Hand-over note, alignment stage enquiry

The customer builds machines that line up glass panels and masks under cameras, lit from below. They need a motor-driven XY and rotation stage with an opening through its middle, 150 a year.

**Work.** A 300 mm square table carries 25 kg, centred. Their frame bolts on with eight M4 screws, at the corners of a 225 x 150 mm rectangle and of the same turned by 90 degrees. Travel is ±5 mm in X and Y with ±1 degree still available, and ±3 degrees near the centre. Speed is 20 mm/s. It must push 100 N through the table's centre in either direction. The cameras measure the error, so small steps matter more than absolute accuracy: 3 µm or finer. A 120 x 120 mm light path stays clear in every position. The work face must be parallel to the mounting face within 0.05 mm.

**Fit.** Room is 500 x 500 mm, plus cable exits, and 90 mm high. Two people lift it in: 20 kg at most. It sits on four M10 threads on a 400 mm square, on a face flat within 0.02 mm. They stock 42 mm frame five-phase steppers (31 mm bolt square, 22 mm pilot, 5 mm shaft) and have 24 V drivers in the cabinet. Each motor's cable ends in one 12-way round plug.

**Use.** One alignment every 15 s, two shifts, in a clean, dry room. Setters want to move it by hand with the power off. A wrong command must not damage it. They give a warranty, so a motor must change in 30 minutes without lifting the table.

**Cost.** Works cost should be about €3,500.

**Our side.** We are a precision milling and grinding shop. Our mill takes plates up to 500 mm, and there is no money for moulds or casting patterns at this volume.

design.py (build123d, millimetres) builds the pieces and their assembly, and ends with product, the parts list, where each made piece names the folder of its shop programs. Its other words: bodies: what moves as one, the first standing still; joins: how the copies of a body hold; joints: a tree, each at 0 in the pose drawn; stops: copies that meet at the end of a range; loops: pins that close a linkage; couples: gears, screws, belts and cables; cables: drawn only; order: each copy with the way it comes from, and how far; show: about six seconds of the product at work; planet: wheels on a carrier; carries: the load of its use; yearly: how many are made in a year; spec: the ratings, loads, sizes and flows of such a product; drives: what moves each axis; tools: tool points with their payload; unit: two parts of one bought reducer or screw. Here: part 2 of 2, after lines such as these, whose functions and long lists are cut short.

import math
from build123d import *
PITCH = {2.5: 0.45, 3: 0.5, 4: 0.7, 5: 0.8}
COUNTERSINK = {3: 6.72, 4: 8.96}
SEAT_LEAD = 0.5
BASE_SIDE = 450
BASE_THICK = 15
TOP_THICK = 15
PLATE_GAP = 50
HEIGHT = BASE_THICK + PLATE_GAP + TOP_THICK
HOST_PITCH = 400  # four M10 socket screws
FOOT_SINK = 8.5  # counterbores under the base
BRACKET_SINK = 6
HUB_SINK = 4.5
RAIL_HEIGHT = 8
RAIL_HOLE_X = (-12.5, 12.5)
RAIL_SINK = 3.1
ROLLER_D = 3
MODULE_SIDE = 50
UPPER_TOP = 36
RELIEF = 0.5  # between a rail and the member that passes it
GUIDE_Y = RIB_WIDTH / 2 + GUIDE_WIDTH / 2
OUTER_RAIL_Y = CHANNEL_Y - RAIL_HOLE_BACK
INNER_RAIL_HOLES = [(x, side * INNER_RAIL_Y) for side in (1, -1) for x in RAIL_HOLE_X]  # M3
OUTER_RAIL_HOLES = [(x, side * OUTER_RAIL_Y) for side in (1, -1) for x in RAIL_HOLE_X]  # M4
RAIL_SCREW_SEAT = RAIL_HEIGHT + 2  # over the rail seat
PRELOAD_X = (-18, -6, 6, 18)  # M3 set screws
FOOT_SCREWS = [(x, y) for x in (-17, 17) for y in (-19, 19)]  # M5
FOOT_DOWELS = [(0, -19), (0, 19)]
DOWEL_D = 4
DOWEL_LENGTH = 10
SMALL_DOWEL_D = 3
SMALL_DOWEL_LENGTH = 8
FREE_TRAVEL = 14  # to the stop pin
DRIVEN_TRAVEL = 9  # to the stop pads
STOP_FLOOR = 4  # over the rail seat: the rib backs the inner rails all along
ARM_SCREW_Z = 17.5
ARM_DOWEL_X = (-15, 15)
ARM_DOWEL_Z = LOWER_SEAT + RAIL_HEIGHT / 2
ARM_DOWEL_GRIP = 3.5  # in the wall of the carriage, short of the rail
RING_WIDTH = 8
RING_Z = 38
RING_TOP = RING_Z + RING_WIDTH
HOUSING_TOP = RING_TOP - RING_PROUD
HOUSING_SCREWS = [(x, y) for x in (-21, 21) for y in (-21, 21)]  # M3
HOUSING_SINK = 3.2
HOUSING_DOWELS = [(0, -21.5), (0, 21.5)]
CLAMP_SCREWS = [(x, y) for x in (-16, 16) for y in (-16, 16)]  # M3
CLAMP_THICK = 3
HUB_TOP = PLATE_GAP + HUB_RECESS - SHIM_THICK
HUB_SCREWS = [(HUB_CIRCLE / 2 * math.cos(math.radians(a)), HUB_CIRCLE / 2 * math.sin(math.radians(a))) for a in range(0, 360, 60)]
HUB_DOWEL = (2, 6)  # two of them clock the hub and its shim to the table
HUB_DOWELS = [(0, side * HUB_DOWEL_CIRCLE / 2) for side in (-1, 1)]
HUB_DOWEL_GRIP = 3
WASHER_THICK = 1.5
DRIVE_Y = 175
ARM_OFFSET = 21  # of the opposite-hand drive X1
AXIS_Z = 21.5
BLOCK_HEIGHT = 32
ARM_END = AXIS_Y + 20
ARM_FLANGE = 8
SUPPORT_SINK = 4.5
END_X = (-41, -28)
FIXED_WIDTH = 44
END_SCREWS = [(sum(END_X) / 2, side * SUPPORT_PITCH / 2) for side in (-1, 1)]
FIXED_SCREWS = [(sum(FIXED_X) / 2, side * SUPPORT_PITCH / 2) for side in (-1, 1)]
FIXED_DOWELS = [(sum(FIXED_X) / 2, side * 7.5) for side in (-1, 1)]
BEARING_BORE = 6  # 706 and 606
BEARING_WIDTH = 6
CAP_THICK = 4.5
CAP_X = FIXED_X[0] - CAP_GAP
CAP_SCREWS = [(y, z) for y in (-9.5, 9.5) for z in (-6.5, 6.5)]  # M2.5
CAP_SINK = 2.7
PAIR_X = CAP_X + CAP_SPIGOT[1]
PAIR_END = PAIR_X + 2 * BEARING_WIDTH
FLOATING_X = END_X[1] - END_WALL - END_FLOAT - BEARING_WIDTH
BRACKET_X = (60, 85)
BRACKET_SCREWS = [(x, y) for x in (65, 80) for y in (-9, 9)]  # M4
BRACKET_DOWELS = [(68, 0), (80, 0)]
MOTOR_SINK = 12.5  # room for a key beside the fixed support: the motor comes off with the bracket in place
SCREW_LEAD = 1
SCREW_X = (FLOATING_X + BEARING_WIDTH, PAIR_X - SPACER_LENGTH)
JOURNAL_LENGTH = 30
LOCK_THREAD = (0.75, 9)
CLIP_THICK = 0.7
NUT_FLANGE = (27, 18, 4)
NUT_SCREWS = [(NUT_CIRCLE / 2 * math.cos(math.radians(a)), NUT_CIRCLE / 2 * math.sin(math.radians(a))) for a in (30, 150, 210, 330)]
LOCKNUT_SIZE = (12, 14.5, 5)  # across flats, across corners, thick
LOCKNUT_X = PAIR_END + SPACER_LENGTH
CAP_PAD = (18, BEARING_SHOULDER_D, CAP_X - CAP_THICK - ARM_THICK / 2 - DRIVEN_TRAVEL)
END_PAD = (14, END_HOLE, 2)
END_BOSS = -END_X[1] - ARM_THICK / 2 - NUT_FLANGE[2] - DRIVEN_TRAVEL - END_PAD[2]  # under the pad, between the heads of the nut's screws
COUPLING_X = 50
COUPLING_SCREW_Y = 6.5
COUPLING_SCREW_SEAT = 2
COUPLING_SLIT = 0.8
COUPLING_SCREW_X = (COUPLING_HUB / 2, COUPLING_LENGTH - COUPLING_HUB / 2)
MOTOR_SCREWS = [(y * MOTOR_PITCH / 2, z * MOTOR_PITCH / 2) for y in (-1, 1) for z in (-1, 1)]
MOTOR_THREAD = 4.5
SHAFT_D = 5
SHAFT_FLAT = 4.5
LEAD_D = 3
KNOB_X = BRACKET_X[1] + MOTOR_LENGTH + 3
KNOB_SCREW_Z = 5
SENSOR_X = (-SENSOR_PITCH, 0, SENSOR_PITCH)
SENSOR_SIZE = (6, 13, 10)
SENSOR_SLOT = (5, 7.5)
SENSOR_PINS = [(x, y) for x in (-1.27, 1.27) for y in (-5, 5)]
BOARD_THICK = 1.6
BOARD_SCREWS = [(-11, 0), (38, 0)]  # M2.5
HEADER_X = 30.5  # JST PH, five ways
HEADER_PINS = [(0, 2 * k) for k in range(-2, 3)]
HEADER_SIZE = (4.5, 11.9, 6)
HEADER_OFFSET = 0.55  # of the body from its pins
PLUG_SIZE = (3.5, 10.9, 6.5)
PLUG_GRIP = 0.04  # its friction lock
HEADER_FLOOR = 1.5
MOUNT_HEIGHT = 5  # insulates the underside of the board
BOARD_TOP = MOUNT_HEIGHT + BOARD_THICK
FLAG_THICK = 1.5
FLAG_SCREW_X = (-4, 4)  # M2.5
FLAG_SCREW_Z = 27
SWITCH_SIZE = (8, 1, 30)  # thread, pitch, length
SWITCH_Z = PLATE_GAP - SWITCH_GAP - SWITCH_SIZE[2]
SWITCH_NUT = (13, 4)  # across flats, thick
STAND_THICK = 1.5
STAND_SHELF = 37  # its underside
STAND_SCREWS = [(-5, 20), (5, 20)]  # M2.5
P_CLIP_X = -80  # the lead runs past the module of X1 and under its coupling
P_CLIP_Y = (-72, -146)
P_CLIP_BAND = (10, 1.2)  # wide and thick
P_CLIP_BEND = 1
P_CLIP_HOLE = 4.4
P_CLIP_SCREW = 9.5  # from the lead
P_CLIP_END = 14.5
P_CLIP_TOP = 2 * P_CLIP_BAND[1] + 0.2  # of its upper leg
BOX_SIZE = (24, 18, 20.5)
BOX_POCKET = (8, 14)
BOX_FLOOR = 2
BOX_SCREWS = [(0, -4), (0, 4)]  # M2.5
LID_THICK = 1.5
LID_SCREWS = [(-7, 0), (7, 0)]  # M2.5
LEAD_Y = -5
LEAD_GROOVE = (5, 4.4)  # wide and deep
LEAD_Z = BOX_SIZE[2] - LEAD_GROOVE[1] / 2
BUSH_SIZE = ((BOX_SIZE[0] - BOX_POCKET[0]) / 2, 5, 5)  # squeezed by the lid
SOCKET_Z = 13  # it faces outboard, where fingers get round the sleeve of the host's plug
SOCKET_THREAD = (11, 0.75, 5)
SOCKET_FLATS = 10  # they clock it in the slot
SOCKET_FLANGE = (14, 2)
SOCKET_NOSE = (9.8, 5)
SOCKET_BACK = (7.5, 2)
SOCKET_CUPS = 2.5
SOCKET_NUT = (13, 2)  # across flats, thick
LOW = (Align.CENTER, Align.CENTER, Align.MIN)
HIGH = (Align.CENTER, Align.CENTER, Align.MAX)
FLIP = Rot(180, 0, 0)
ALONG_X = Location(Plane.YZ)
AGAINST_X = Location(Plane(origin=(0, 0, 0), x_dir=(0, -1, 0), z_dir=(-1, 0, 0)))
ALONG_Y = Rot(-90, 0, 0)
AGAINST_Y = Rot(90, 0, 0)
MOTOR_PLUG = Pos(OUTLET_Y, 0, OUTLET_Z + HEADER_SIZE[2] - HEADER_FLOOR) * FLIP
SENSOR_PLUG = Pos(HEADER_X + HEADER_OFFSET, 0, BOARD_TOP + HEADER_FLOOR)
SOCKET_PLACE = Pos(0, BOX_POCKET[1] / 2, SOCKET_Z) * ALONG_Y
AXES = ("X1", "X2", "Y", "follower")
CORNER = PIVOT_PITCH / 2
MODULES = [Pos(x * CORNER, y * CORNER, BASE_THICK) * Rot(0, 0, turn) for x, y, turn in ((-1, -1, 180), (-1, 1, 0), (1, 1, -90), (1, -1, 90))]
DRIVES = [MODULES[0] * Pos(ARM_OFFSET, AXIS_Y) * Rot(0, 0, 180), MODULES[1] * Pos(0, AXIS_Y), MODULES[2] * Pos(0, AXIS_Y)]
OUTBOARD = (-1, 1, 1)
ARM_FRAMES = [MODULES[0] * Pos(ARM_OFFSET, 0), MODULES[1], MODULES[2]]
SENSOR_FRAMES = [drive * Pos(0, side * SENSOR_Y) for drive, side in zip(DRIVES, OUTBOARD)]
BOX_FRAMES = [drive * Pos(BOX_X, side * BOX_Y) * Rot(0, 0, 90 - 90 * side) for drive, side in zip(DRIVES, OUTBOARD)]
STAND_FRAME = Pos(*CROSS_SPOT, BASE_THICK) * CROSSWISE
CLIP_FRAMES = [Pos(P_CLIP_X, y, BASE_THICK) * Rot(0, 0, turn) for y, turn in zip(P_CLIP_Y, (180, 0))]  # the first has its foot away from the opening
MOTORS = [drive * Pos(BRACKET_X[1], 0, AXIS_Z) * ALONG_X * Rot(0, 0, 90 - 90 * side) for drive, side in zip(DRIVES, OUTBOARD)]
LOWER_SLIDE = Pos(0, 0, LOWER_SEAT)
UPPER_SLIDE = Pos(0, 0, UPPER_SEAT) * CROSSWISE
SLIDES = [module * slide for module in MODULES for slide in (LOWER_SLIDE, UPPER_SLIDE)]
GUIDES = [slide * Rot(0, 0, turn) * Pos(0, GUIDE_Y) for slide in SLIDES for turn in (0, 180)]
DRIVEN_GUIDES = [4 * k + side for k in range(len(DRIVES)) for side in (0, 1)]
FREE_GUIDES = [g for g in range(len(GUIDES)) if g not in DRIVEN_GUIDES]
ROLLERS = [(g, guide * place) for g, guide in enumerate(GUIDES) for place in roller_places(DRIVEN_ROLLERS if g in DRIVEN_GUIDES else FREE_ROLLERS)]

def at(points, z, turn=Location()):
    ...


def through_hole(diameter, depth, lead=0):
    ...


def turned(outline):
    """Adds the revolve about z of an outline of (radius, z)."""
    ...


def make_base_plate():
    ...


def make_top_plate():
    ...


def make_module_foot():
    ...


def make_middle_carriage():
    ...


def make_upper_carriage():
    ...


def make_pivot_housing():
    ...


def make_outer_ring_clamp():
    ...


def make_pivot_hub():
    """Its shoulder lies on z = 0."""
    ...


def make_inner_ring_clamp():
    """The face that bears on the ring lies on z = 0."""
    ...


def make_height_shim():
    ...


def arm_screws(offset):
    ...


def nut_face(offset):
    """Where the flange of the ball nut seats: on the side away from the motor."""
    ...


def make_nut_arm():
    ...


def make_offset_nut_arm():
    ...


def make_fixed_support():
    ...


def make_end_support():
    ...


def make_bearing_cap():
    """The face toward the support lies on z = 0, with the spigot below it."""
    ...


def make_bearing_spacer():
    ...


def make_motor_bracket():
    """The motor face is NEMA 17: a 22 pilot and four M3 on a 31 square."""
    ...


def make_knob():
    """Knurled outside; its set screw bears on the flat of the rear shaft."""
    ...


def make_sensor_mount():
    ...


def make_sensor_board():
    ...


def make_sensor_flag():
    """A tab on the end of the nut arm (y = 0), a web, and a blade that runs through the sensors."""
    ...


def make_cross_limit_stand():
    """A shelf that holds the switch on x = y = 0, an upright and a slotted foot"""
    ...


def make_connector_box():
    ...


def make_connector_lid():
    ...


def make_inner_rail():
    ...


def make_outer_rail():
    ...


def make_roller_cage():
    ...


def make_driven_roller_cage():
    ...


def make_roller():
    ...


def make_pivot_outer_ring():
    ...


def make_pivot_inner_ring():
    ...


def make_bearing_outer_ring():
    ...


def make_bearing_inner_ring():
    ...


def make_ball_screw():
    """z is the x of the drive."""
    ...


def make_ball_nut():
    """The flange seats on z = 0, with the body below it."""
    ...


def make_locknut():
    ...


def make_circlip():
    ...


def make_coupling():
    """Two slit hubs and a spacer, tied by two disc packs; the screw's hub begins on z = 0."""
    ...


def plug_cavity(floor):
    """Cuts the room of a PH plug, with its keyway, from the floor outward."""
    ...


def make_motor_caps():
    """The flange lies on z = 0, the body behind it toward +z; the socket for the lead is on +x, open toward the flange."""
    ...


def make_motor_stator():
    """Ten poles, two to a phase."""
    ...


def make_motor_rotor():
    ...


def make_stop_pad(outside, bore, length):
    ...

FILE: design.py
def make_lead_bush():
    with BuildPart() as bush:
        Box(*BUSH_SIZE, align=LOW)
        with Locations(Pos(BUSH_SIZE[0] / 2, 0, LEAD_GROOVE[1] / 2) * ALONG_X):
            through_hole(LEAD_D, BUSH_SIZE[0])
    return bush.part


def make_slot_sensor():
    with BuildPart() as sensor:
        Box(*SENSOR_SIZE, align=LOW)
        with Locations((0, 0, SENSOR_SIZE[2])):
            Box(SENSOR_SIZE[0], *SENSOR_SLOT, align=HIGH, mode=Mode.SUBTRACT)
        with Locations(*SENSOR_PINS):
            Box(0.45, 0.45, 2 * BOARD_THICK, align=HIGH)
    return sensor.part


def make_header():
    with BuildPart() as header:
        with Locations((HEADER_OFFSET, 0)):
            Box(*HEADER_SIZE, align=LOW)
        plug_cavity(Pos(HEADER_OFFSET, 0, HEADER_FLOOR))
        with Locations(*HEADER_PINS):
            Box(0.45, 0.45, 2 * BOARD_THICK, align=HIGH)
    return header.part


def make_plug():
    with BuildPart() as plug:
        Box(PLUG_SIZE[0], PLUG_SIZE[1] + PLUG_GRIP, PLUG_SIZE[2], align=LOW)
        with Locations((PLUG_SIZE[0] / 2, 0)):  # key
            Box(1, 5.8, PLUG_SIZE[2], align=LOW)
    return plug.part


def make_socket():
    """The flange seats on z = 0 from behind the wall; twelve contacts end in solder cups at its back."""
    size, _, length = SOCKET_THREAD
    front, back = length + SOCKET_NOSE[1], -SOCKET_FLANGE[1] - SOCKET_BACK[1]
    with BuildPart() as socket:
        Cylinder(size / 2, length, align=LOW)
        Box(SOCKET_FLATS, size, length, align=LOW, mode=Mode.INTERSECT)
        Cylinder(SOCKET_FLANGE[0] / 2, SOCKET_FLANGE[1], align=HIGH)
        Cylinder(SOCKET_BACK[0] / 2, -back, align=HIGH)
        Cylinder(SOCKET_NOSE[0] / 2, front, align=LOW)
        with BuildSketch(Plane.XY.offset(front)):
            Circle(4.3)
            Circle(3.4, mode=Mode.SUBTRACT)
            with Locations((0, -4.3)):  # key
                Rectangle(1.2, 1, mode=Mode.SUBTRACT)
        extrude(amount=-SOCKET_NOSE[1], mode=Mode.SUBTRACT)
        contacts = [*PolarLocations(2.6, 9), *PolarLocations(0.95, 3)]
        with Locations(*[Pos(0, 0, front) * place for place in contacts]):
            through_hole(0.6, 4)
        with Locations(*[Pos(0, 0, back) * place for place in contacts]):
            Cylinder(0.4, SOCKET_CUPS, align=HIGH)
    return socket.part


def make_panel_nut(size, flats, thick):
    """It seats on z = 0; its outer corners are turned off."""
    corner = 0.58 * flats
    with BuildPart() as nut:
        turned([(size / 2, 0), (corner, 0), (corner, thick - 0.052 * flats), (0.49 * flats, thick), (size / 2, thick)])
        with BuildSketch():
            RegularPolygon(flats / 2, 6, major_radius=False)
        extrude(amount=thick, mode=Mode.INTERSECT)
    return nut.part


def make_cross_limit_switch():
    """A threaded barrel; the lead leaves on z = 0, and the far end senses."""
    size, _, length = SWITCH_SIZE
    with BuildPart() as switch:
        Cylinder(size / 2, length, align=LOW)
        chamfer(switch.edges().filter_by(GeomType.CIRCLE), SEAT_LEAD)
    return switch.part


def make_lead_clip():
    """A P-clip, drawn closed: the lead runs along y above x = 0."""
    width, thick = P_CLIP_BAND
    loop, bend, leg = (LEAD_D + thick) / 2, P_CLIP_BEND + thick / 2, P_CLIP_TOP - thick / 2
    centre = loop + thick / 2
    fall = math.degrees(math.asin((centre - leg - bend) / (loop + bend)))
    heel = (loop + bend) * math.cos(math.radians(fall))
    with BuildPart() as clip:
        with BuildLine(Plane.XZ) as path:
            Line((P_CLIP_END, thick / 2), (0, thick / 2))
            CenterArc((0, centre), loop, -90, -270 - fall)
            CenterArc((heel, leg + bend), bend, 180 - fall, 90 + fall)
            Line((heel, leg), (P_CLIP_END, leg))
        with BuildSketch(Plane(origin=(P_CLIP_END, 0, thick / 2), x_dir=(0, 1, 0), z_dir=(-1, 0, 0))):
            Rectangle(width, thick)
        sweep(path=path.line)
        with Locations((P_CLIP_SCREW, 0, P_CLIP_TOP)):
            through_hole(P_CLIP_HOLE, P_CLIP_TOP)
        fillet(clip.edges().filter_by(Axis.Z).group_by(Axis.X)[-1], 0.4 * width)
    return clip.part


# Head diameter, head height and key of ISO 4762 and of ISO 7380; key of ISO 10642 and of ISO 4026
CAP_HEADS = {2.5: (4.5, 2.5, 2), 3: (5.5, 3, 2.5), 4: (7, 4, 3), 5: (8.5, 5, 4)}
BUTTON_HEADS = {2.5: (4.7, 1.4, 1.5), 4: (7.6, 2.2, 2.5)}
COUNTERSUNK_KEYS = {3: 2, 4: 2.5}
SET_SCREW_KEYS = {3: 1.5}


def socket_screw(head, size, length, key, key_depth):
    """A screw from the outline of its head, which starts at the top, with the shank toward -z."""
    tip = 0.12 * size
    with BuildPart() as screw:
        turned([(0, head[0][1]), *head, (size / 2, tip - length), (size / 2 - tip, -length), (0, -length)])
        with BuildSketch(Plane.XY.offset(head[0][1])):
            RegularPolygon(key / 2, 6, major_radius=False)
        extrude(amount=-key_depth, mode=Mode.SUBTRACT)
    return screw.part


def make_cap_screw(size, length):
    head, high, key = CAP_HEADS[size]
    return socket_screw([(head / 2 - high / 10, high), (head / 2, 0.9 * high), (head / 2, 0), (size / 2, 0)], size, length, key, 0.55 * high)


def make_button_screw(size, length):
    head, high, key = BUTTON_HEADS[size]
    return socket_screw([(0.22 * head, high), (0.45 * head, 0.4 * high), (head / 2, 0.15 * high), (head / 2, 0), (size / 2, 0)], size, length, key, 0.7 * high)


def make_countersunk_screw(size, length):
    head = COUNTERSINK[size]
    return socket_screw([(head / 2, 0), (size / 2, (size - head) / 2)], size, length, COUNTERSUNK_KEYS[size], 0.4 * size)


def make_set_screw(size, length):
    return socket_screw([(size / 2, 0)], size, length, SET_SCREW_KEYS[size], size / 2)


def make_dowel(diameter, length):
    with BuildPart() as dowel:
        Cylinder(diameter / 2, length, align=LOW)
        chamfer(dowel.edges().filter_by(GeomType.CIRCLE), diameter / 10)
    return dowel.part


def each(piece, frames, *places):
    """A copy of the piece at each of the places in each of the frames."""
    return [frame * place * piece for frame in frames for place in places or [Location()]]


if __name__ == "__main__":
    shafts = [drive * Pos(0, 0, AXIS_Z) * ALONG_X for drive in DRIVES]
    nuts = [module * nut_face(offset) for module, offset in zip(MODULES, (ARM_OFFSET, 0, 0))]
    caps = [drive * Pos(CAP_X, 0, AXIS_Z) * AGAINST_X for drive in DRIVES]
    dowel, small_dowel = make_dowel(DOWEL_D, DOWEL_LENGTH), make_dowel(SMALL_DOWEL_D, SMALL_DOWEL_LENGTH)
    outer_ring, inner_ring = make_bearing_outer_ring(), make_bearing_inner_ring()
    pair = [Pos(0, 0, PAIR_X), Pos(0, 0, PAIR_X + BEARING_WIDTH)]
    top_z = BASE_THICK + PLATE_GAP
    assembly = Compound(children=[
        make_base_plate(),  # Base plate-1
        Pos(0, 0, top_z) * make_top_plate(),  # Top plate-1
        *each(make_module_foot(), MODULES),  # Module foot
        *each(dowel, MODULES, *at(FOOT_DOWELS, -DOWEL_LENGTH / 2)),  # Foot dowel
        *each(make_cap_screw(5, 12), MODULES, *at(FOOT_SCREWS, FOOT_SINK - BASE_THICK, FLIP)),  # Foot screw
        *each(make_inner_rail(), GUIDES),  # Inner rail
        *each(make_roller_cage(), [GUIDES[g] for g in FREE_GUIDES]),  # Roller cage
        *each(make_driven_roller_cage(), [GUIDES[g] for g in DRIVEN_GUIDES]),  # Driven roller cage
        *each(make_roller(), [frame for _, frame in ROLLERS]),  # Roller
        *each(make_outer_rail(), GUIDES),  # Outer rail
        *each(make_cap_screw(3, 10), SLIDES, *at(INNER_RAIL_HOLES, RAIL_HEIGHT - RAIL_SINK)),  # Inner rail screw
        *each(make_cap_screw(4, 6), SLIDES, *at(OUTER_RAIL_HOLES, RAIL_SCREW_SEAT)),  # Outer rail screw
        *each(make_set_screw(3, 4), SLIDES, *[Pos(x, -MODULE_SIDE / 2, RAIL_HEIGHT / 2) * AGAINST_Y for x in PRELOAD_X]),  # Preload screw
        *each(dowel, SLIDES, Pos(0, 0, STOP_FLOOR + RELIEF)),  # Stop pin
        *each(make_middle_carriage(), MODULES),  # Middle carriage
        *each(make_upper_carriage(), MODULES),  # Upper carriage
        *each(small_dowel, MODULES, *at(HOUSING_DOWELS, UPPER_TOP - SMALL_DOWEL_LENGTH / 2)),  # Housing dowel
        *each(make_pivot_housing(), MODULES),  # Pivot housing
        *each(make_cap_screw(3, 10), MODULES, *at(HOUSING_SCREWS, HOUSING_TOP - HOUSING_SINK)),  # Housing screw
        *each(make_pivot_outer_ring(), MODULES, Pos(0, 0, RING_Z)),  # Pivot outer ring
        *each(make_pivot_inner_ring(), MODULES, Pos(0, 0, RING_Z)),  # Pivot inner ring
        *each(make_pivot_hub(), MODULES, Pos(0, 0, RING_TOP)),  # Pivot hub
        *each(make_dowel(*HUB_DOWEL), MODULES, *at(HUB_DOWELS, HUB_TOP - HUB_DOWEL_GRIP)),  # Hub dowel
        *each(make_inner_ring_clamp(), MODULES, Pos(0, 0, RING_Z)),  # Inner ring clamp
        *each(make_countersunk_screw(4, 10), MODULES, Pos(0, 0, RING_Z - WASHER_THICK) * FLIP),  # Inner clamp screw
        *each(make_outer_ring_clamp(), MODULES, Pos(0, 0, RING_TOP)),  # Outer ring clamp
        *each(make_countersunk_screw(3, 8), MODULES, *at(CLAMP_SCREWS, RING_TOP + CLAMP_THICK)),  # Outer clamp screw
        *each(make_height_shim(), MODULES, Pos(0, 0, HUB_TOP)),  # Height shim
        *each(make_cap_screw(3, 12), MODULES, *at(HUB_SCREWS, PLATE_GAP + TOP_THICK - HUB_SINK)),  # Table screw
        MODULES[0] * make_offset_nut_arm(),  # Offset nut arm-1
        *each(make_nut_arm(), MODULES[1:3]),  # Nut arm
        *each(small_dowel, MODULES[:3], *[Pos(x, MODULE_SIDE / 2 - ARM_DOWEL_GRIP, ARM_DOWEL_Z) * ALONG_Y for x in ARM_DOWEL_X]),  # Arm dowel
        *each(make_cap_screw(3, 12), [module * Pos(x, 0) for module, offset in zip(MODULES, (ARM_OFFSET, 0, 0)) for x in arm_screws(offset)], Pos(0, MODULE_SIDE / 2 + ARM_FLANGE, ARM_SCREW_Z) * ALONG_Y),  # Arm screw
        *each(make_ball_screw(), shafts),  # Ball screw
        *each(make_ball_nut(), nuts),  # Ball nut
        *each(make_cap_screw(3, 8), nuts, *at(NUT_SCREWS, NUT_FLANGE[2])),  # Nut screw
        *each(make_fixed_support(), DRIVES),  # Fixed support
        *each(dowel, DRIVES, *at(FIXED_DOWELS, -DOWEL_LENGTH / 2)),  # Support dowel
        *each(make_end_support(), DRIVES),  # End support
        *each(make_cap_screw(4, 35), DRIVES, *at(FIXED_SCREWS + END_SCREWS, BLOCK_HEIGHT - SUPPORT_SINK)),  # Support screw
        *each(outer_ring, shafts, *pair),  # Thrust bearing outer ring
        *each(inner_ring, shafts, *pair),  # Thrust bearing inner ring
        *each(make_bearing_cap(), caps),  # Bearing cap
        *each(make_cap_screw(2.5, 6), caps, *at(CAP_SCREWS, CAP_THICK - CAP_SINK)),  # Cap screw
        *each(make_stop_pad(*CAP_PAD), caps, Pos(0, 0, CAP_THICK)),  # Cap pad
        *each(make_stop_pad(*END_PAD), shafts, Pos(0, 0, END_X[1] + END_BOSS)),  # End pad
        *each(make_bearing_spacer(), shafts, Pos(0, 0, SCREW_X[1]), Pos(0, 0, PAIR_END)),  # Bearing spacer
        *each(make_locknut(), shafts, Pos(0, 0, LOCKNUT_X)),  # Locknut
        *each(make_set_screw(3, 3), shafts, Pos(0, LOCKNUT_SIZE[0] / 2, LOCKNUT_X + LOCKNUT_SIZE[2] / 2) * ALONG_Y),  # Locknut screw
        *each(outer_ring, shafts, Pos(0, 0, FLOATING_X)),  # End bearing outer ring
        *each(inner_ring, shafts, Pos(0, 0, FLOATING_X)),  # End bearing inner ring
        *each(make_circlip(), shafts, Pos(0, 0, FLOATING_X - CLIP_THICK)),  # Circlip
        *each(make_coupling(), shafts, Pos(0, 0, COUPLING_X)),  # Coupling
        *each(make_cap_screw(2.5, 8), shafts, *[Pos(COUPLING_SCREW_Y, COUPLING_SCREW_SEAT, COUPLING_X + x) * ALONG_Y for x in COUPLING_SCREW_X]),  # Coupling screw
        *each(make_motor_bracket(), DRIVES),  # Motor bracket
        *each(dowel, DRIVES, *at(BRACKET_DOWELS, -DOWEL_LENGTH / 2)),  # Bracket dowel
        *each(make_cap_screw(4, 16), DRIVES, *at(BRACKET_SCREWS, BRACKET_SINK - BASE_THICK, FLIP)),  # Bracket screw
        *each(make_motor_caps(), MOTORS),  # Motor caps
        *each(make_motor_stator(), MOTORS),  # Motor stator
        *each(make_motor_rotor(), shafts, Pos(0, 0, BRACKET_X[1])),  # Motor rotor
        *each(make_cap_screw(3, 16), shafts, *at(MOTOR_SCREWS, BRACKET_X[0] + MOTOR_SINK, FLIP)),  # Motor screw
        *each(make_knob(), shafts, Pos(0, 0, KNOB_X)),  # Knob
        *each(make_set_screw(3, 6), shafts, Pos(0, SHAFT_FLAT - SHAFT_D / 2 + 6, KNOB_X + KNOB_SCREW_Z) * ALONG_Y),  # Knob screw
        *each(make_sensor_mount(), SENSOR_FRAMES),  # Sensor mount
        *each(make_sensor_board(), SENSOR_FRAMES, Pos(0, 0, MOUNT_HEIGHT)),  # Sensor board
        *each(make_slot_sensor(), SENSOR_FRAMES, *[Pos(x, 0, BOARD_TOP) for x in SENSOR_X]),  # Slot sensor
        *each(make_header(), SENSOR_FRAMES, Pos(HEADER_X, 0, BOARD_TOP)),  # Sensor header
        *each(make_plug(), SENSOR_FRAMES, SENSOR_PLUG),  # Sensor plug
        *each(make_plug(), MOTORS, MOTOR_PLUG),  # Motor plug
        *each(make_cap_screw(2.5, 12), SENSOR_FRAMES, *at(BOARD_SCREWS, BOARD_TOP)),  # Board screw
        *each(make_sensor_flag(), ARM_FRAMES, Pos(0, ARM_END)),  # Sensor flag
        *each(make_button_screw(2.5, 5), ARM_FRAMES, *[Pos(x, ARM_END + FLAG_THICK, FLAG_SCREW_Z) * ALONG_Y for x in FLAG_SCREW_X]),  # Flag screw
        *each(make_connector_box(), BOX_FRAMES),  # Connector box
        *each(make_cap_screw(2.5, 8), BOX_FRAMES, *at(BOX_SCREWS, BOX_FLOOR)),  # Box screw
        *each(make_socket(), BOX_FRAMES, SOCKET_PLACE),  # Socket
        *each(make_panel_nut(SOCKET_THREAD[0], *SOCKET_NUT), BOX_FRAMES, Pos(0, BOX_SIZE[1] / 2, SOCKET_Z) * ALONG_Y),  # Socket nut
        *each(make_lead_bush(), BOX_FRAMES, *[Pos(end * (BOX_SIZE[0] - BUSH_SIZE[0]) / 2, LEAD_Y, BOX_SIZE[2] - LEAD_GROOVE[1]) for end in (-1, 1)]),  # Lead bush
        *each(make_connector_lid(), BOX_FRAMES, Pos(0, 0, BOX_SIZE[2])),  # Connector lid
        *each(make_button_screw(2.5, 5), BOX_FRAMES, *at(LID_SCREWS, BOX_SIZE[2] + LID_THICK)),  # Lid screw
        STAND_FRAME * make_cross_limit_stand(),  # Cross limit stand-1
        *each(make_cap_screw(2.5, 6), [STAND_FRAME], *at(STAND_SCREWS, STAND_THICK)),  # Stand screw
        STAND_FRAME * Pos(0, 0, SWITCH_Z) * make_cross_limit_switch(),  # Cross limit switch-1
        *each(make_panel_nut(SWITCH_SIZE[0], *SWITCH_NUT), [STAND_FRAME], Pos(0, 0, STAND_SHELF) * FLIP, Pos(0, 0, STAND_SHELF + STAND_THICK)),  # Switch nut
        *each(make_lead_clip(), CLIP_FRAMES),  # Lead clip
        *each(make_button_screw(4, 10), CLIP_FRAMES, Pos(P_CLIP_SCREW, 0, P_CLIP_TOP)),  # Clip screw
    ])


def copy(piece, k):
    return f"{piece}-{k + 1}"


def copies(piece, k, count):
    """The names of the k-th set of count copies."""
    return [copy(piece, k * count + i) for i in range(count)]


def point(frame, *local):
    return [round(v, 3) for v in (frame * Pos(*local)).position]


def way(frame, *local):
    return [round(b - a, 3) for a, b in zip(point(frame, 0, 0, 0), point(frame, *local))]


def arm(k):
    return copy("Nut arm", k - 1) if k else "Offset nut arm-1"


def cage(g):
    return copy("Driven roller cage", DRIVEN_GUIDES.index(g)) if g in DRIVEN_GUIDES else copy("Roller cage", FREE_GUIDES.index(g))


def rollers(g):
    return [copy("Roller", r) for r, (guide, _) in enumerate(ROLLERS) if guide == g]


def fixed_half(j):
    """What the lower member of slide j carries; the slides count lower, upper, module by module."""
    return copies("Inner rail", j, 2) + copies("Inner rail screw", j, len(INNER_RAIL_HOLES))


def moving_half(j):
    return copies("Outer rail", j, 2) + copies("Outer rail screw", j, len(OUTER_RAIL_HOLES)) + copies("Preload screw", j, 4) + [copy("Stop pin", j)]


def lower_body(k):
    driven = [arm(k), *[copy(piece, k) for piece in ("Ball nut", "Sensor flag")], *copies("Arm dowel", k, 2), *copies("Arm screw", k, 2), *copies("Nut screw", k, 4), *copies("Flag screw", k, 2)]
    return [copy("Middle carriage", k), *moving_half(2 * k), *fixed_half(2 * k + 1), *(driven if k < 3 else [])]


def upper_body(k):
    singles = [copy(piece, k) for piece in ("Upper carriage", "Pivot housing", "Pivot outer ring", "Outer ring clamp")]
    return [*singles, *moving_half(2 * k + 1), *copies("Housing dowel", k, 2), *copies("Housing screw", k, 4), *copies("Outer clamp screw", k, 4)]


def screw_body(k):
    singles = [copy(piece, k) for piece in ("Ball screw", "Locknut", "Locknut screw", "End bearing inner ring", "Circlip", "Coupling", "Motor rotor", "Knob", "Knob screw")]
    return [*singles, *copies("Thrust bearing inner ring", k, 2), *copies("Bearing spacer", k, 2), *copies("Coupling screw", k, 2)]


UP, DOWN = [0, 0, 1], [0, 0, -1]
SLIDE_NAMES = [name for axis in AXES for name in (axis, f"{axis} cross")]
SLIDE_AXES = [[abs(v) for v in way(module * slide, 1, 0, 0)] for module in MODULES for slide in (LOWER_SLIDE, UPPER_SLIDE)]
SLIDE_TRAVEL = [DRIVEN_TRAVEL if name in AXES[:3] else FREE_TRAVEL for name in SLIDE_NAMES]
SLIDE_ON = [body for axis in AXES for body in ("base", f"{axis} carriage")]
SLIDE_AT = [point(module * slide, 0, 0, RAIL_HEIGHT / 2) for module in MODULES for slide in (LOWER_SLIDE, UPPER_SLIDE)]
SLIDE_BEDS = [copy(piece, k) for k in range(4) for piece in ("Module foot", "Middle carriage")]
SLIDE_CARRIAGES = [copy(piece, k) for k in range(4) for piece in ("Middle carriage", "Upper carriage")]


def roller_axis(g, frame):
    """A roller turns forward about this axis when its slide moves forward."""
    toward_outer_rail, travel = Vector(*way(frame, 0, 1, 0)), Vector(*SLIDE_AXES[g // 2])
    return [round(v, 3) for v in toward_outer_rail.cross(travel)]


def stop_pair(j, end):
    """What meets at that end of slide j: a pad on a driven slide, the pin in its notch on a free one."""
    if SLIDE_NAMES[j] not in AXES[:3]:
        return [copy("Stop pin", j), SLIDE_BEDS[j]]
    k = j // 2
    toward_motor = end * Vector(*way(DRIVES[k], 1, 0, 0)).dot(Vector(*SLIDE_AXES[j])) > 0
    return [arm(k), copy("Cap pad", k)] if toward_motor else [copy("Ball nut", k), copy("End pad", k)]


def put(names, toward, travel=30):
    return {"put": [names] if isinstance(names, str) else names, "from": toward, "travel": travel}


def group(name, first, *steps):
    return {"group": name, "steps": [{"put": [first]}, *steps]}


def slide_steps(j, frame, *dowel_steps):
    """All pins are pressed into the bare carriage, so that no pressing force passes through rollers."""
    carriage = f"carriage {j + 1}"
    return [
        *[put([copy("Inner rail", g), cage(g), copy("Outer rail", g), *rollers(g)], UP) for g in (2 * j, 2 * j + 1)],
        put(copies("Inner rail screw", j, len(INNER_RAIL_HOLES)), UP),
        group(carriage, SLIDE_CARRIAGES[j], put(copy("Stop pin", j), DOWN), *dowel_steps),
        put(f"@{carriage}", UP),
        put(copies("Outer rail screw", j, len(OUTER_RAIL_HOLES)), UP),
        put(copies("Preload screw", j, 4), way(frame, 0, -1, 0)),
    ]


def module_steps(k):
    module, pivot = f"{AXES[k]} module", f"{AXES[k]} pivot"
    arm_dowels = [put(copies("Arm dowel", k, 2), way(MODULES[k], 0, 1, 0))] if k < len(DRIVES) else []
    return [
        group(
            module, copy("Module foot", k),
            *slide_steps(2 * k, MODULES[k] * LOWER_SLIDE, *arm_dowels),
            *slide_steps(2 * k + 1, MODULES[k] * UPPER_SLIDE, put(copies("Housing dowel", k, 2), UP)),
            put(copy("Pivot housing", k), UP),
            put(copies("Housing screw", k, 4), UP),
            group(
                pivot, copy("Pivot hub", k),
                put(copies("Hub dowel", k, 2), UP),
                put([copy("Pivot outer ring", k), copy("Pivot inner ring", k)], DOWN),
                put(copy("Inner ring clamp", k), DOWN),
                put(copy("Inner clamp screw", k), DOWN),
            ),
            put(f"@{pivot}", UP),
            put(copy("Outer ring clamp", k), UP),
            put(copies("Outer clamp screw", k, 4), UP),
        ),
        put(f"@{module}", UP),
    ]

def screw_steps(k):
    """The nut is run up to the bearing pair, which centres it, and is tightened while its end of the screw is still open to a driver.
    The motor's bracket then slides along its dowels, which lead the shaft into the coupling."""
    motor_end, far_end, outboard = way(DRIVES[k], 1, 0, 0), way(DRIVES[k], -1, 0, 0), way(MODULES[k], 0, 1, 0)
    support, screw, motor, spacers = f"{AXES[k]} fixed support", f"{AXES[k]} ball screw", f"{AXES[k]} motor", copies("Bearing spacer", k, 2)
    return [
        put(arm(k), outboard),
        put(copies("Arm screw", k, 2), outboard),
        group(
            support, copy("Fixed support", k),
            *[put([copy("Thrust bearing outer ring", b), copy("Thrust bearing inner ring", b)], far_end) for b in (2 * k + 1, 2 * k)],
            put(copy("Bearing cap", k), far_end),
            put(copies("Cap screw", k, 4), far_end),
            put(copy("Cap pad", k), far_end),
        ),
        put(f"@{support}", UP, 50),
        put(copies("Support screw", k, 4)[:2], UP, 50),
        {"group": screw, "steps": [{"put": [copy("Ball screw", k), copy("Ball nut", k)]}, put(spacers[0], motor_end, 45)]},
        put(f"@{screw}", far_end, 90),
        put(spacers[1], motor_end),
        put(copy("Locknut", k), motor_end),
        put(copy("Locknut screw", k), UP),
        put(copies("Nut screw", k, 4), far_end),
        put(copy("Coupling", k), motor_end),
        put(copies("Coupling screw", k, 2)[0], UP),
        group(motor, copy("Motor bracket", k), put([copy(piece, k) for piece in ("Motor caps", "Motor stator", "Motor rotor")], motor_end), put(copies("Motor screw", k, 4), far_end)),
        put(f"@{motor}", motor_end),
    ]


def drive_steps(k):
    """The end support finds its place on the screw, with the nut run up to it, and is tightened from above.
    Socket, leads, plugs and bushes come as one tested harness, which is laid into the open box."""
    motor_end, far_end, outboard = way(DRIVES[k], 1, 0, 0), way(DRIVES[k], -1, 0, 0), way(MODULES[k], 0, 1, 0)
    end_support, board = f"{AXES[k]} end support", f"{AXES[k]} sensor board"
    return [
        put(copies("Coupling screw", k, 2)[1], UP),
        group(end_support, copy("End support", k), put(copy("End pad", k), motor_end)),
        put(f"@{end_support}", far_end),
        put([copy("End bearing outer ring", k), copy("End bearing inner ring", k)], far_end),
        put(copy("Circlip", k), far_end),
        put(copies("Support screw", k, 4)[2:], UP, 50),
        put(copy("Knob", k), motor_end),
        put(copy("Knob screw", k), UP),
        put(copy("Sensor mount", k), UP),
        group(board, copy("Sensor board", k), put(copies("Slot sensor", k, 3), UP), put(copy("Sensor header", k), UP)),
        put(f"@{board}", UP),
        put(copies("Board screw", k, 2), UP),
        put(copy("Sensor flag", k), UP),
        put(copies("Flag screw", k, 2), outboard),
        put(copy("Connector box", k), UP),
        put(copies("Box screw", k, 2), UP),
        put(copy("Socket", k), UP),
        put(copy("Socket nut", k), outboard),
        put(copy("Sensor plug", k), UP),
        put(copy("Motor plug", k), far_end, 8),
        put(copies("Lead bush", k, 2), UP),
        put(copy("Connector lid", k), UP),
        put(copies("Lid screw", k, 2), UP),
    ]


def cross_limit_steps():
    return [
        group("switch", "Cross limit switch-1", put("Switch nut-1", UP)),
        group("cross limit", "Cross limit stand-1", put("@switch", DOWN), put("Switch nut-2", UP)),
        put("@cross limit", UP, 50),
        put(copies("Stand screw", 0, 2), UP),
        put(copies("Lead clip", 0, 2), UP),
        put(copies("Clip screw", 0, 2), UP),
    ]


def lead(*stops):
    return {"d": LEAD_D, "finish": "black rubber", "through": [["base", *stop] for stop in stops]}


def sensor_plug_top(k):
    return point(SENSOR_FRAMES[k] * SENSOR_PLUG, 0, 0, PLUG_SIZE[2])


def drive_cables(k):
    """The leads of motor and board, each from its plug through a bush in the box to the back of the socket.
    Inside the box their sheaths are off, and the single cores bend down to the solder cups"""
    box, forward, back = BOX_FRAMES[k], way(DRIVES[k], 1, 0, 0), way(DRIVES[k], -1, 0, 0)
    cups = BOX_POCKET[1] / 2 - SOCKET_FLANGE[1] - SOCKET_BACK[1] - SOCKET_CUPS

    def into_box(end, heading):
        bush = [[point(box, end * x, LEAD_Y, LEAD_Z), heading] for x in (BOX_SIZE[0] / 2 + 1, BOX_POCKET[0] / 2)]
        return [*bush, [point(box, end * LEAD_D / 2, cups - 1, SOCKET_Z), DOWN]]

    outlet = point(MOTORS[k] * MOTOR_PLUG, 0, 0, PLUG_SIZE[2])
    return [lead([outlet, back], *into_box(OUTBOARD[k], back)), lead([sensor_plug_top(k), UP], *into_box(-OUTBOARD[k], forward))]


def cross_limit_cable():
    """From the switch through both clips and under the coupling of X1, to the sensor plug, where it joins that axis's harness."""
    height, outward = P_CLIP_BAND[1] + LEAD_D / 2, [0, -1, 0]
    clips = [[[P_CLIP_X, y + end * P_CLIP_BAND[0] / 2, BASE_THICK + height], outward] for y in P_CLIP_Y for end in (1, -1)]
    floor = [point(STAND_FRAME, 0, -SWITCH_Z + height, height), [1, 0, 0]]
    beside_board = [[P_CLIP_X, -DRIVE_Y - FIXED_WIDTH / 2, BASE_THICK + height], outward]
    plug = sensor_plug_top(0)
    return lead([point(STAND_FRAME, 0, 0, SWITCH_Z), DOWN], floor, *clips, beside_board, [[P_CLIP_X, plug[1] - LEAD_D, plug[2]], UP], [[plug[0], plug[1] - LEAD_D, plug[2]], DOWN])


def table_move(x=0, y=0, theta=0):
    """The three screw positions for a place of the table."""
    swing, sag = CORNER * math.sin(math.radians(theta)), CORNER * (1 - math.cos(math.radians(theta)))
    return {"X1": round(x + swing + sag, 2), "X2": round(x - swing + sag, 2), "Y": round(y + swing - sag, 2)}


def made(folder, material, finish):
    return {"folder": folder, "material": material, "finish": finish}


def bought(name, material, finish, grams, **more):
    return {"bought": name, "material": material, "finish": finish, "grams": grams, **more}


def thread(male, size, pitch, start, end):
    return {"male": male, "d": size, "pitch": pitch, "from": list(start), "to": list(end)}


ALUMINIUM, STEEL, STAINLESS, ACETAL = "aluminium 6061-T6", "steel C45", "stainless steel 303", "acetal (POM)"
DARK, DARK_STEEL, BLACK_STEEL, GROUND = "#4b4c50 anodised aluminium", "#45464a blackened steel", "blackened steel", "ground steel"
GUIDE = "crossed roller guide 3 x 50, two V rails with end stoppers and a cage of 7 or 8 rollers"
RING = "crossed roller bearing 20 x 36 x 8, split outer ring, 3.1 kN"
BALL_SCREW = "ground ball screw and nut 8 x 1, C3, preloaded, thread 50 long"
THRUST_BEARING = "angular contact ball bearing 706, 6 x 17 x 6, matched pair"
END_BEARING = "ball bearing 606 ZZ, 6 x 17 x 6"
MOTOR = "five-phase stepper motor 42 x 47, double shaft 5, 0.72 degrees, 0.75 A, 0.24 N m, with a 5-way socket"
BLACK_SCREWS = {
    "Foot screw": "ISO4762 M5x12", "Inner rail screw": "ISO4762 M3x10", "Outer rail screw": "ISO4762 M4x6", "Preload screw": "ISO4026 M3x4",
    "Housing screw": "ISO4762 M3x10", "Inner clamp screw": "ISO10642 M4x10", "Outer clamp screw": "ISO10642 M3x8", "Table screw": "ISO4762 M3x12",
    "Arm screw": "ISO4762 M3x12", "Nut screw": "ISO4762 M3x8", "Support screw": "ISO4762 M4x35", "Cap screw": "ISO4762 M2.5x6",
    "Locknut screw": "ISO4026 M3x3", "Coupling screw": "ISO4762 M2.5x8", "Bracket screw": "ISO4762 M4x16", "Motor screw": "ISO4762 M3x16",
    "Knob screw": "ISO4026 M3x6", "Board screw": "ISO4762 M2.5x12", "Flag screw": "ISO7380 M2.5x5", "Box screw": "ISO4762 M2.5x8", "Lid screw": "ISO7380 M2.5x5",
    "Stand screw": "ISO4762 M2.5x6", "Clip screw": "ISO7380 M4x10",
}
DOWELS = {"Foot dowel": "ISO2338 4x10", "Support dowel": "ISO2338 4x10", "Bracket dowel": "ISO2338 4x10", "Housing dowel": "ISO2338 3x8", "Arm dowel": "ISO2338 3x8", "Hub dowel": "ISO2338 2x6"}
BASE_DOWEL_COPIES = copies("Foot dowel", 0, 8) + copies("Support dowel", 0, 6) + copies("Bracket dowel", 0, 6)
JOURNAL_END = SCREW_X[1] + JOURNAL_LENGTH

product = {
    "name": "XY-theta alignment stage 300 with aperture",
    "yearly": 150,
    "pieces": {
        "Base plate": made("base_plate", ALUMINIUM, DARK),
        "Top plate": made("top_plate", ALUMINIUM, DARK),
        "Module foot": made("module_foot", STEEL, DARK_STEEL),
        "Middle carriage": made("middle_carriage", STEEL, DARK_STEEL),
        "Upper carriage": made("upper_carriage", STEEL, DARK_STEEL),
        "Pivot housing": made("pivot_housing", STEEL, DARK_STEEL),
        "Outer ring clamp": made("outer_ring_clamp", "structural steel S355", DARK_STEEL),
        "Pivot hub": made("pivot_hub", STAINLESS, "stainless steel"),
        "Inner ring clamp": made("inner_ring_clamp", STAINLESS, "stainless steel"),
        "Height shim": made("height_shim", "stainless steel 430", GROUND),
        "Nut arm": made("nut_arm", STEEL, DARK_STEEL),
        "Offset nut arm": made("offset_nut_arm", STEEL, DARK_STEEL),
        "Fixed support": made("fixed_support", STEEL, DARK_STEEL),
        "End support": made("end_support", STEEL, DARK_STEEL),
        "Bearing cap": made("bearing_cap", STEEL, DARK_STEEL),
        "Bearing spacer": made("bearing_spacer", "alloy steel 42CrMo4", BLACK_STEEL),
        "Motor bracket": made("motor_bracket", ALUMINIUM, "anodised aluminium"),
        "Knob": made("knob", ALUMINIUM, "#1e1e20 anodised aluminium"),
        "Sensor mount": made("sensor_mount", ACETAL, "black plastic"),
        "Sensor board": made("sensor_board", "FR4", "black"),
        "Sensor flag": made("sensor_flag", "stainless steel 304", "stainless steel"),
        "Connector box": made("connector_box", ALUMINIUM, "anodised aluminium"),
        "Connector lid": made("connector_lid", "aluminium 5052-H32", "anodised aluminium"),
        "Cross limit stand": made("cross_limit_stand", "stainless steel 304", "stainless steel"),
        "Inner rail": bought(GUIDE, "bearing steel", GROUND, 24),
        "Roller cage": bought(GUIDE, "stainless steel", "stainless steel", 0.7),
        "Driven roller cage": bought(GUIDE, "stainless steel", "stainless steel", 0.8),
        "Roller": bought(GUIDE, "bearing steel", GROUND, 0.155),
        "Outer rail": bought(GUIDE, "bearing steel", GROUND, 24, threads=[thread(False, 4, PITCH[4], (x, OUTER_RAIL_Y - GUIDE_Y, RAIL_HEIGHT), (x, OUTER_RAIL_Y - GUIDE_Y, RAIL_SINK)) for x in RAIL_HOLE_X]),
        "Pivot outer ring": bought(RING, "bearing steel", GROUND, 23.6),
        "Pivot inner ring": bought(RING, "bearing steel", GROUND, 16.4),
        "Stop pin": bought("hardened dowel pin ISO 8734 4 m6 x 10, 58 HRC", "bearing steel", GROUND, 1),
        "Cap pad": bought("urethane washer 14 x 18 x 1, 95 Shore A", "polyurethane rubber", "black rubber", 0.1),
        "End pad": bought("urethane washer 9 x 14 x 2, 95 Shore A", "polyurethane rubber", "black rubber", 0.2),
        "Ball screw": bought(BALL_SCREW, "bearing steel", "bright steel", 29, threads=[thread(True, BEARING_BORE, LOCK_THREAD[0], (0, 0, JOURNAL_END), (0, 0, JOURNAL_END - LOCK_THREAD[1]))]),
        "Ball nut": bought(BALL_SCREW, "bearing steel", GROUND, 19),
        "Thrust bearing outer ring": bought(THRUST_BEARING, "bearing steel", GROUND, 4.4),
        "Thrust bearing inner ring": bought(THRUST_BEARING, "bearing steel", GROUND, 1.6),
        "End bearing outer ring": bought(END_BEARING, "bearing steel", GROUND, 4.4),
        "End bearing inner ring": bought(END_BEARING, "bearing steel", GROUND, 1.6),
        "Locknut": bought("bearing locknut M6 x 0.75, 12 across flats, 5 thick", "steel", BLACK_STEEL, 4, threads=[
            thread(False, BEARING_BORE, LOCK_THREAD[0], (0, 0, 0), (0, 0, LOCKNUT_SIZE[2])),
            thread(False, 3, PITCH[3], (0, LOCKNUT_SIZE[0] / 2, LOCKNUT_SIZE[2] / 2), (0, BEARING_BORE / 2, LOCKNUT_SIZE[2] / 2))]),
        "Circlip": bought("shaft circlip DIN 471 6 x 0.7, groove 5.7 x 0.8", "spring steel", "blackened spring steel", 0.14, flexible=True),
        "Coupling": bought("double disc clamp coupling 20 x 22, bores 4.5 and 5, 1 N m", "aluminium", "aluminium", 14, threads=[
            thread(False, 2.5, PITCH[2.5], (COUPLING_SCREW_Y, -COUPLING_SLIT / 2, x), (COUPLING_SCREW_Y, -7.5, x)) for x in COUPLING_SCREW_X]),
        "Motor caps": bought(MOTOR, "die-cast aluminium", "aluminium", 85, threads=[thread(False, 3, PITCH[3], (x, y, 0), (x, y, MOTOR_THREAD)) for x, y in MOTOR_SCREWS]),
        "Motor stator": bought(MOTOR, "laminated steel", "grey steel", 195),
        "Motor rotor": bought(MOTOR, "steel", GROUND, 70),
        "Slot sensor": bought("slotted optical sensor ITR9608-F, gap 5", "PC", "black plastic", 0.7),
        "Sensor header": bought("JST PH header B5B-PH-K, 5 ways, 2 A", "PA6", "black plastic", 0.3),
        **{name: bought("JST PH plug PHR-5, 5 ways, keyed, 2 A", "PA6", "black plastic", 0.2) for name in ("Sensor plug", "Motor plug")},
        "Lead bush": bought("slit square cable bush 5 x 5 x 8 for a 3 mm lead", "rubber NBR", "black rubber", 0.2),
        "Socket": bought("round panel socket HR10 size 10, rear mount, 12 ways, keyed, 2 A", "zinc, nickel plated", "nickel", 6, threads=[thread(True, *SOCKET_THREAD[:2], (0, 0, SOCKET_THREAD[2]), (0, 0, 0))]),
        "Socket nut": bought("thin panel nut M11x0.75, hexagon 13, 2 thick, brass", "brass", "nickel", 0.8, threads=[thread(False, *SOCKET_THREAD[:2], (0, 0, 0), (0, 0, SOCKET_NUT[1]))]),
        "Cross limit switch": bought("inductive proximity sensor M8x1 x 30, flush, 2 mm on all metals, NPN normally closed, 10 to 30 V, 15 mA", "stainless steel", "stainless steel", 8, threads=[
            thread(True, *SWITCH_SIZE[:2], (0, 0, SWITCH_SIZE[2]), (0, 0, 0))]),
        "Switch nut": bought("thin panel nut M8x1, hexagon 13, 4 thick, brass", "brass", "nickel", 3.46, threads=[thread(False, *SWITCH_SIZE[:2], (0, 0, 0), (0, 0, SWITCH_NUT[1]))]),
        "Lead clip": bought("nylon P-clip 3 mm, 10 wide, M4, black", "PA6", "black plastic", 0.5, flexible=True),
        **{name: {"bought": size, "finish": BLACK_STEEL} for name, size in BLACK_SCREWS.items()},
        **{name: {"bought": size} for name, size in DOWELS.items()},
    },
    "bodies": {
        "base": ["Base plate-1"],
        **{f"{axis} carriage": lower_body(k) for k, axis in enumerate(AXES)},
        **{f"{axis} cross carriage": upper_body(k) for k, axis in enumerate(AXES)},
        **{f"{axis} spindle": screw_body(k) for k, axis in enumerate(AXES[:3])},
        **{f"cage {g + 1}": [cage(g)] for g in range(len(GUIDES))},
        **{f"roller {r + 1}": [copy("Roller", r)] for r in range(len(ROLLERS))},
        "table": ["Top plate-1", *copies("Table screw", 0, 24), *copies("Hub dowel", 0, 8), *[copy(piece, k) for k in range(4) for piece in ("Pivot inner ring", "Pivot hub", "Inner ring clamp", "Inner clamp screw", "Height shim")]],
    },
    "joins": [
        *[[name, "Base plate-1", "press"] for name in BASE_DOWEL_COPIES],
        *[[copy("Stop pin", j), carriage, "press"] for j, carriage in enumerate(SLIDE_CARRIAGES)],
        *[[name, copy("Upper carriage", k), "press"] for k in range(4) for name in copies("Housing dowel", k, 2)],
        *[[name, copy("Pivot hub", k), "press"] for k in range(4) for name in copies("Hub dowel", k, 2)],
        *[[name, copy("Middle carriage", k), "press"] for k in range(3) for name in copies("Arm dowel", k, 2)],
        *[[copy(pad, k), copy(seat, k), "glue"] for k in range(3) for pad, seat in (("Cap pad", "Bearing cap"), ("End pad", "End support"))],
        *[[copy("Coupling", k), copy(shaft, k), "clamp"] for k in range(3) for shaft in ("Ball screw", "Motor rotor")],
        *[[name, copy("Sensor board", k), "solder"] for k in range(3) for name in (*copies("Slot sensor", k, 3), copy("Sensor header", k))],
        # The plugs hold by their contacts and a friction lock, and pull out by hand
        *[[copy(plug, k), copy(socket, k), "press"] for k in range(3) for plug, socket in (("Sensor plug", "Sensor header"), ("Motor plug", "Motor caps"))],
    ],
    "joints": [
        *[{"name": name, "type": "slide", "on": SLIDE_ON[j], "moves": f"{name} carriage", "at": SLIDE_AT[j], "axis": SLIDE_AXES[j], "range": [-SLIDE_TRAVEL[j], SLIDE_TRAVEL[j]]} for j, name in enumerate(SLIDE_NAMES)],
        # The four pivot bearings could turn all round; the three screws hold the table within 4.7 degrees each way, and 3 are rated.
        {"name": "theta", "type": "hinge", "on": "X1 cross carriage", "moves": "table", "at": point(MODULES[0], 0, 0, RING_Z + RING_WIDTH / 2), "axis": UP},
        *[{"name": f"{axis} screw", "type": "hinge", "on": "base", "moves": f"{axis} spindle", "at": point(DRIVES[k], PAIR_X + BEARING_WIDTH, 0, AXIS_Z), "axis": SLIDE_AXES[2 * k]} for k, axis in enumerate(AXES[:3])],
        *[{"name": f"cage {g + 1} roll", "type": "slide", "on": SLIDE_ON[g // 2], "moves": f"cage {g + 1}", "at": SLIDE_AT[g // 2], "axis": SLIDE_AXES[g // 2], "range": [-SLIDE_TRAVEL[g // 2] / 2, SLIDE_TRAVEL[g // 2] / 2]} for g in range(len(GUIDES))],
        *[{"name": f"roller {r + 1} spin", "type": "hinge", "on": f"cage {g + 1}", "moves": f"roller {r + 1}", "at": point(frame, 0, 0, 0), "axis": roller_axis(g, frame)} for r, (g, frame) in enumerate(ROLLERS)],
    ],
    "loops": [{"between": ["table", f"{AXES[k]} cross carriage"], "at": point(MODULES[k], 0, 0, RING_Z + RING_WIDTH / 2), "axis": UP} for k in (1, 2, 3)],
    # No stop is met before a switch opens: the cross slides of X1 and X2 have the cross limit, and the other free slides move 10.1 at most.
    # All three axes are homed together, each toward the side that its home sensor tells; that keeps clear of the cross limit from any allowed pose.
    "stops": [{"joint": name, "at": end * SLIDE_TRAVEL[j], "between": stop_pair(j, end)} for j, name in enumerate(SLIDE_NAMES) for end in (-1, 1)],
    "couples": [
        *[{"follows": f"{axis} screw", "drive": axis, "ratio": -360 / SCREW_LEAD, "between": [copy("Ball screw", k), copy("Ball nut", k)], "unit": True} for k, axis in enumerate(AXES[:3])],
        # The rollers roll on both rails, so each cage goes half as far as its carriage.
        *[{"follows": f"cage {g + 1} roll", "drive": SLIDE_NAMES[g // 2], "ratio": 0.5, "between": [rollers(g)[0], copy("Inner rail", g)], "friction": True, "planet": True} for g in range(len(GUIDES))],
        *[{"follows": f"roller {r + 1} spin", "drive": SLIDE_NAMES[g // 2], "ratio": math.degrees(1 / ROLLER_D), "between": [copy("Roller", r), copy("Outer rail", g)], "friction": True, "planet": True} for r, (g, _) in enumerate(ROLLERS)],
    ],
    # 100 N, drag and speeding up 28 kg in 0.1 s take 0.04 N m. The drivers are set to 0.2 A, at which the motor gives 0.06 N m up to 1200 rpm
    # and stalls at 290 N. A full step is 2 microns. With the screw 65 off the guides, pitch, preload and payload, the worst roller takes
    # 200 N at the rated thrust, 300 N at the peak and 570 N at that stall, of the 609 N that it bears.
    "drives": [{"joint": axis, "by": [copy("Motor stator", k), copy("Motor rotor", k)], "rated": 100, "peak": 150, "speed": 20, "brake": False} for k, axis in enumerate(AXES[:3])],
    "tools": [{"on": "Top plate-1", "at": [0, 0, HEIGHT], "payload_kg": 25}],
    "carries": [{"on": ["Top plate-1"], "newtons": 245}],
    # The drivers, the controller and the stop button are in the host's cabinet; the stop button cuts the drivers' supply.
    # Each axis has one 12-way socket (2 A a contact):
    #   1 to 5   motor phases, 0.2 A (the motor bears 0.75) from a 24 V five-phase driver, by the motor lead (5 x 0.2 mm2)
    #   9, 11    sensor supply, 12 to 24 V at 15 mA (X1: 30), by the sensor lead (6 x 0.14 mm2); the board makes 5 V from it for its three sensors
    #   6, 7     the two limits, NPN open collector, conducting until the flag cuts the beam, by the sensor lead
    #   10       home, NPN open collector, by the sensor lead
    #   8        X1: the cross limit, NPN, conducting until the table covers the switch. Its lead (3 x 0.14 mm2) takes its supply at the
    #            sensor plug, and its output goes on by the sixth core. X2 and Y: spare. Any limit that opens halts all three axes.
    #   12       frame: a short bridge to the socket's shell, which isn't drawn
    # The fuses are the host's too. All is at 24 V, so there is no protective earth; nor is there a brake, encoder or fan.
    "cables": [cable for k in range(3) for cable in drive_cables(k)] + [cross_limit_cable()],
    # The base lies on an open frame; feet and brackets are each bolted from below in one go.
    # Each shim is ground to the measured height of its hub. The modules are then set with their sides flush and the hubs with their
    # dowels in line with the cross slides; the preload keeps them so while the table is lowered.
    "order": [
        {"put": ["Base plate-1"]},
        put(BASE_DOWEL_COPIES, UP),
        *[step for k in range(4) for step in module_steps(k)],
        put(copies("Foot screw", 0, 16), DOWN),
        *[step for k in range(3) for step in screw_steps(k)],
        put(copies("Bracket screw", 0, 12), DOWN),
        *[step for k in range(3) for step in drive_steps(k)],
        *cross_limit_steps(),
        put(copies("Height shim", 0, 4), UP),
        put("Top plate-1", UP),
        put(copies("Table screw", 0, 24), UP),
    ],
    "show": [
        {"move": table_move(x=7.5), "seconds": 0.7},
        {"move": table_move(x=-7.5), "seconds": 1},
        {"move": table_move(y=7.5), "seconds": 0.8},
        {"move": table_move(y=-7.5), "seconds": 1},
        {"move": table_move(theta=3), "seconds": 0.9},
        {"move": table_move(theta=-3), "seconds": 1},
        {"move": table_move(), "seconds": 0.6},
    ],
    "spec": {"size": [BASE_SIDE, BASE_SIDE, HEIGHT], "grams": 16000, "volts": 24, "mates": [["Base plate-1", f"holes {HOST_PITCH}"], ["Motor bracket-1", "NEMA 17"]]},
}
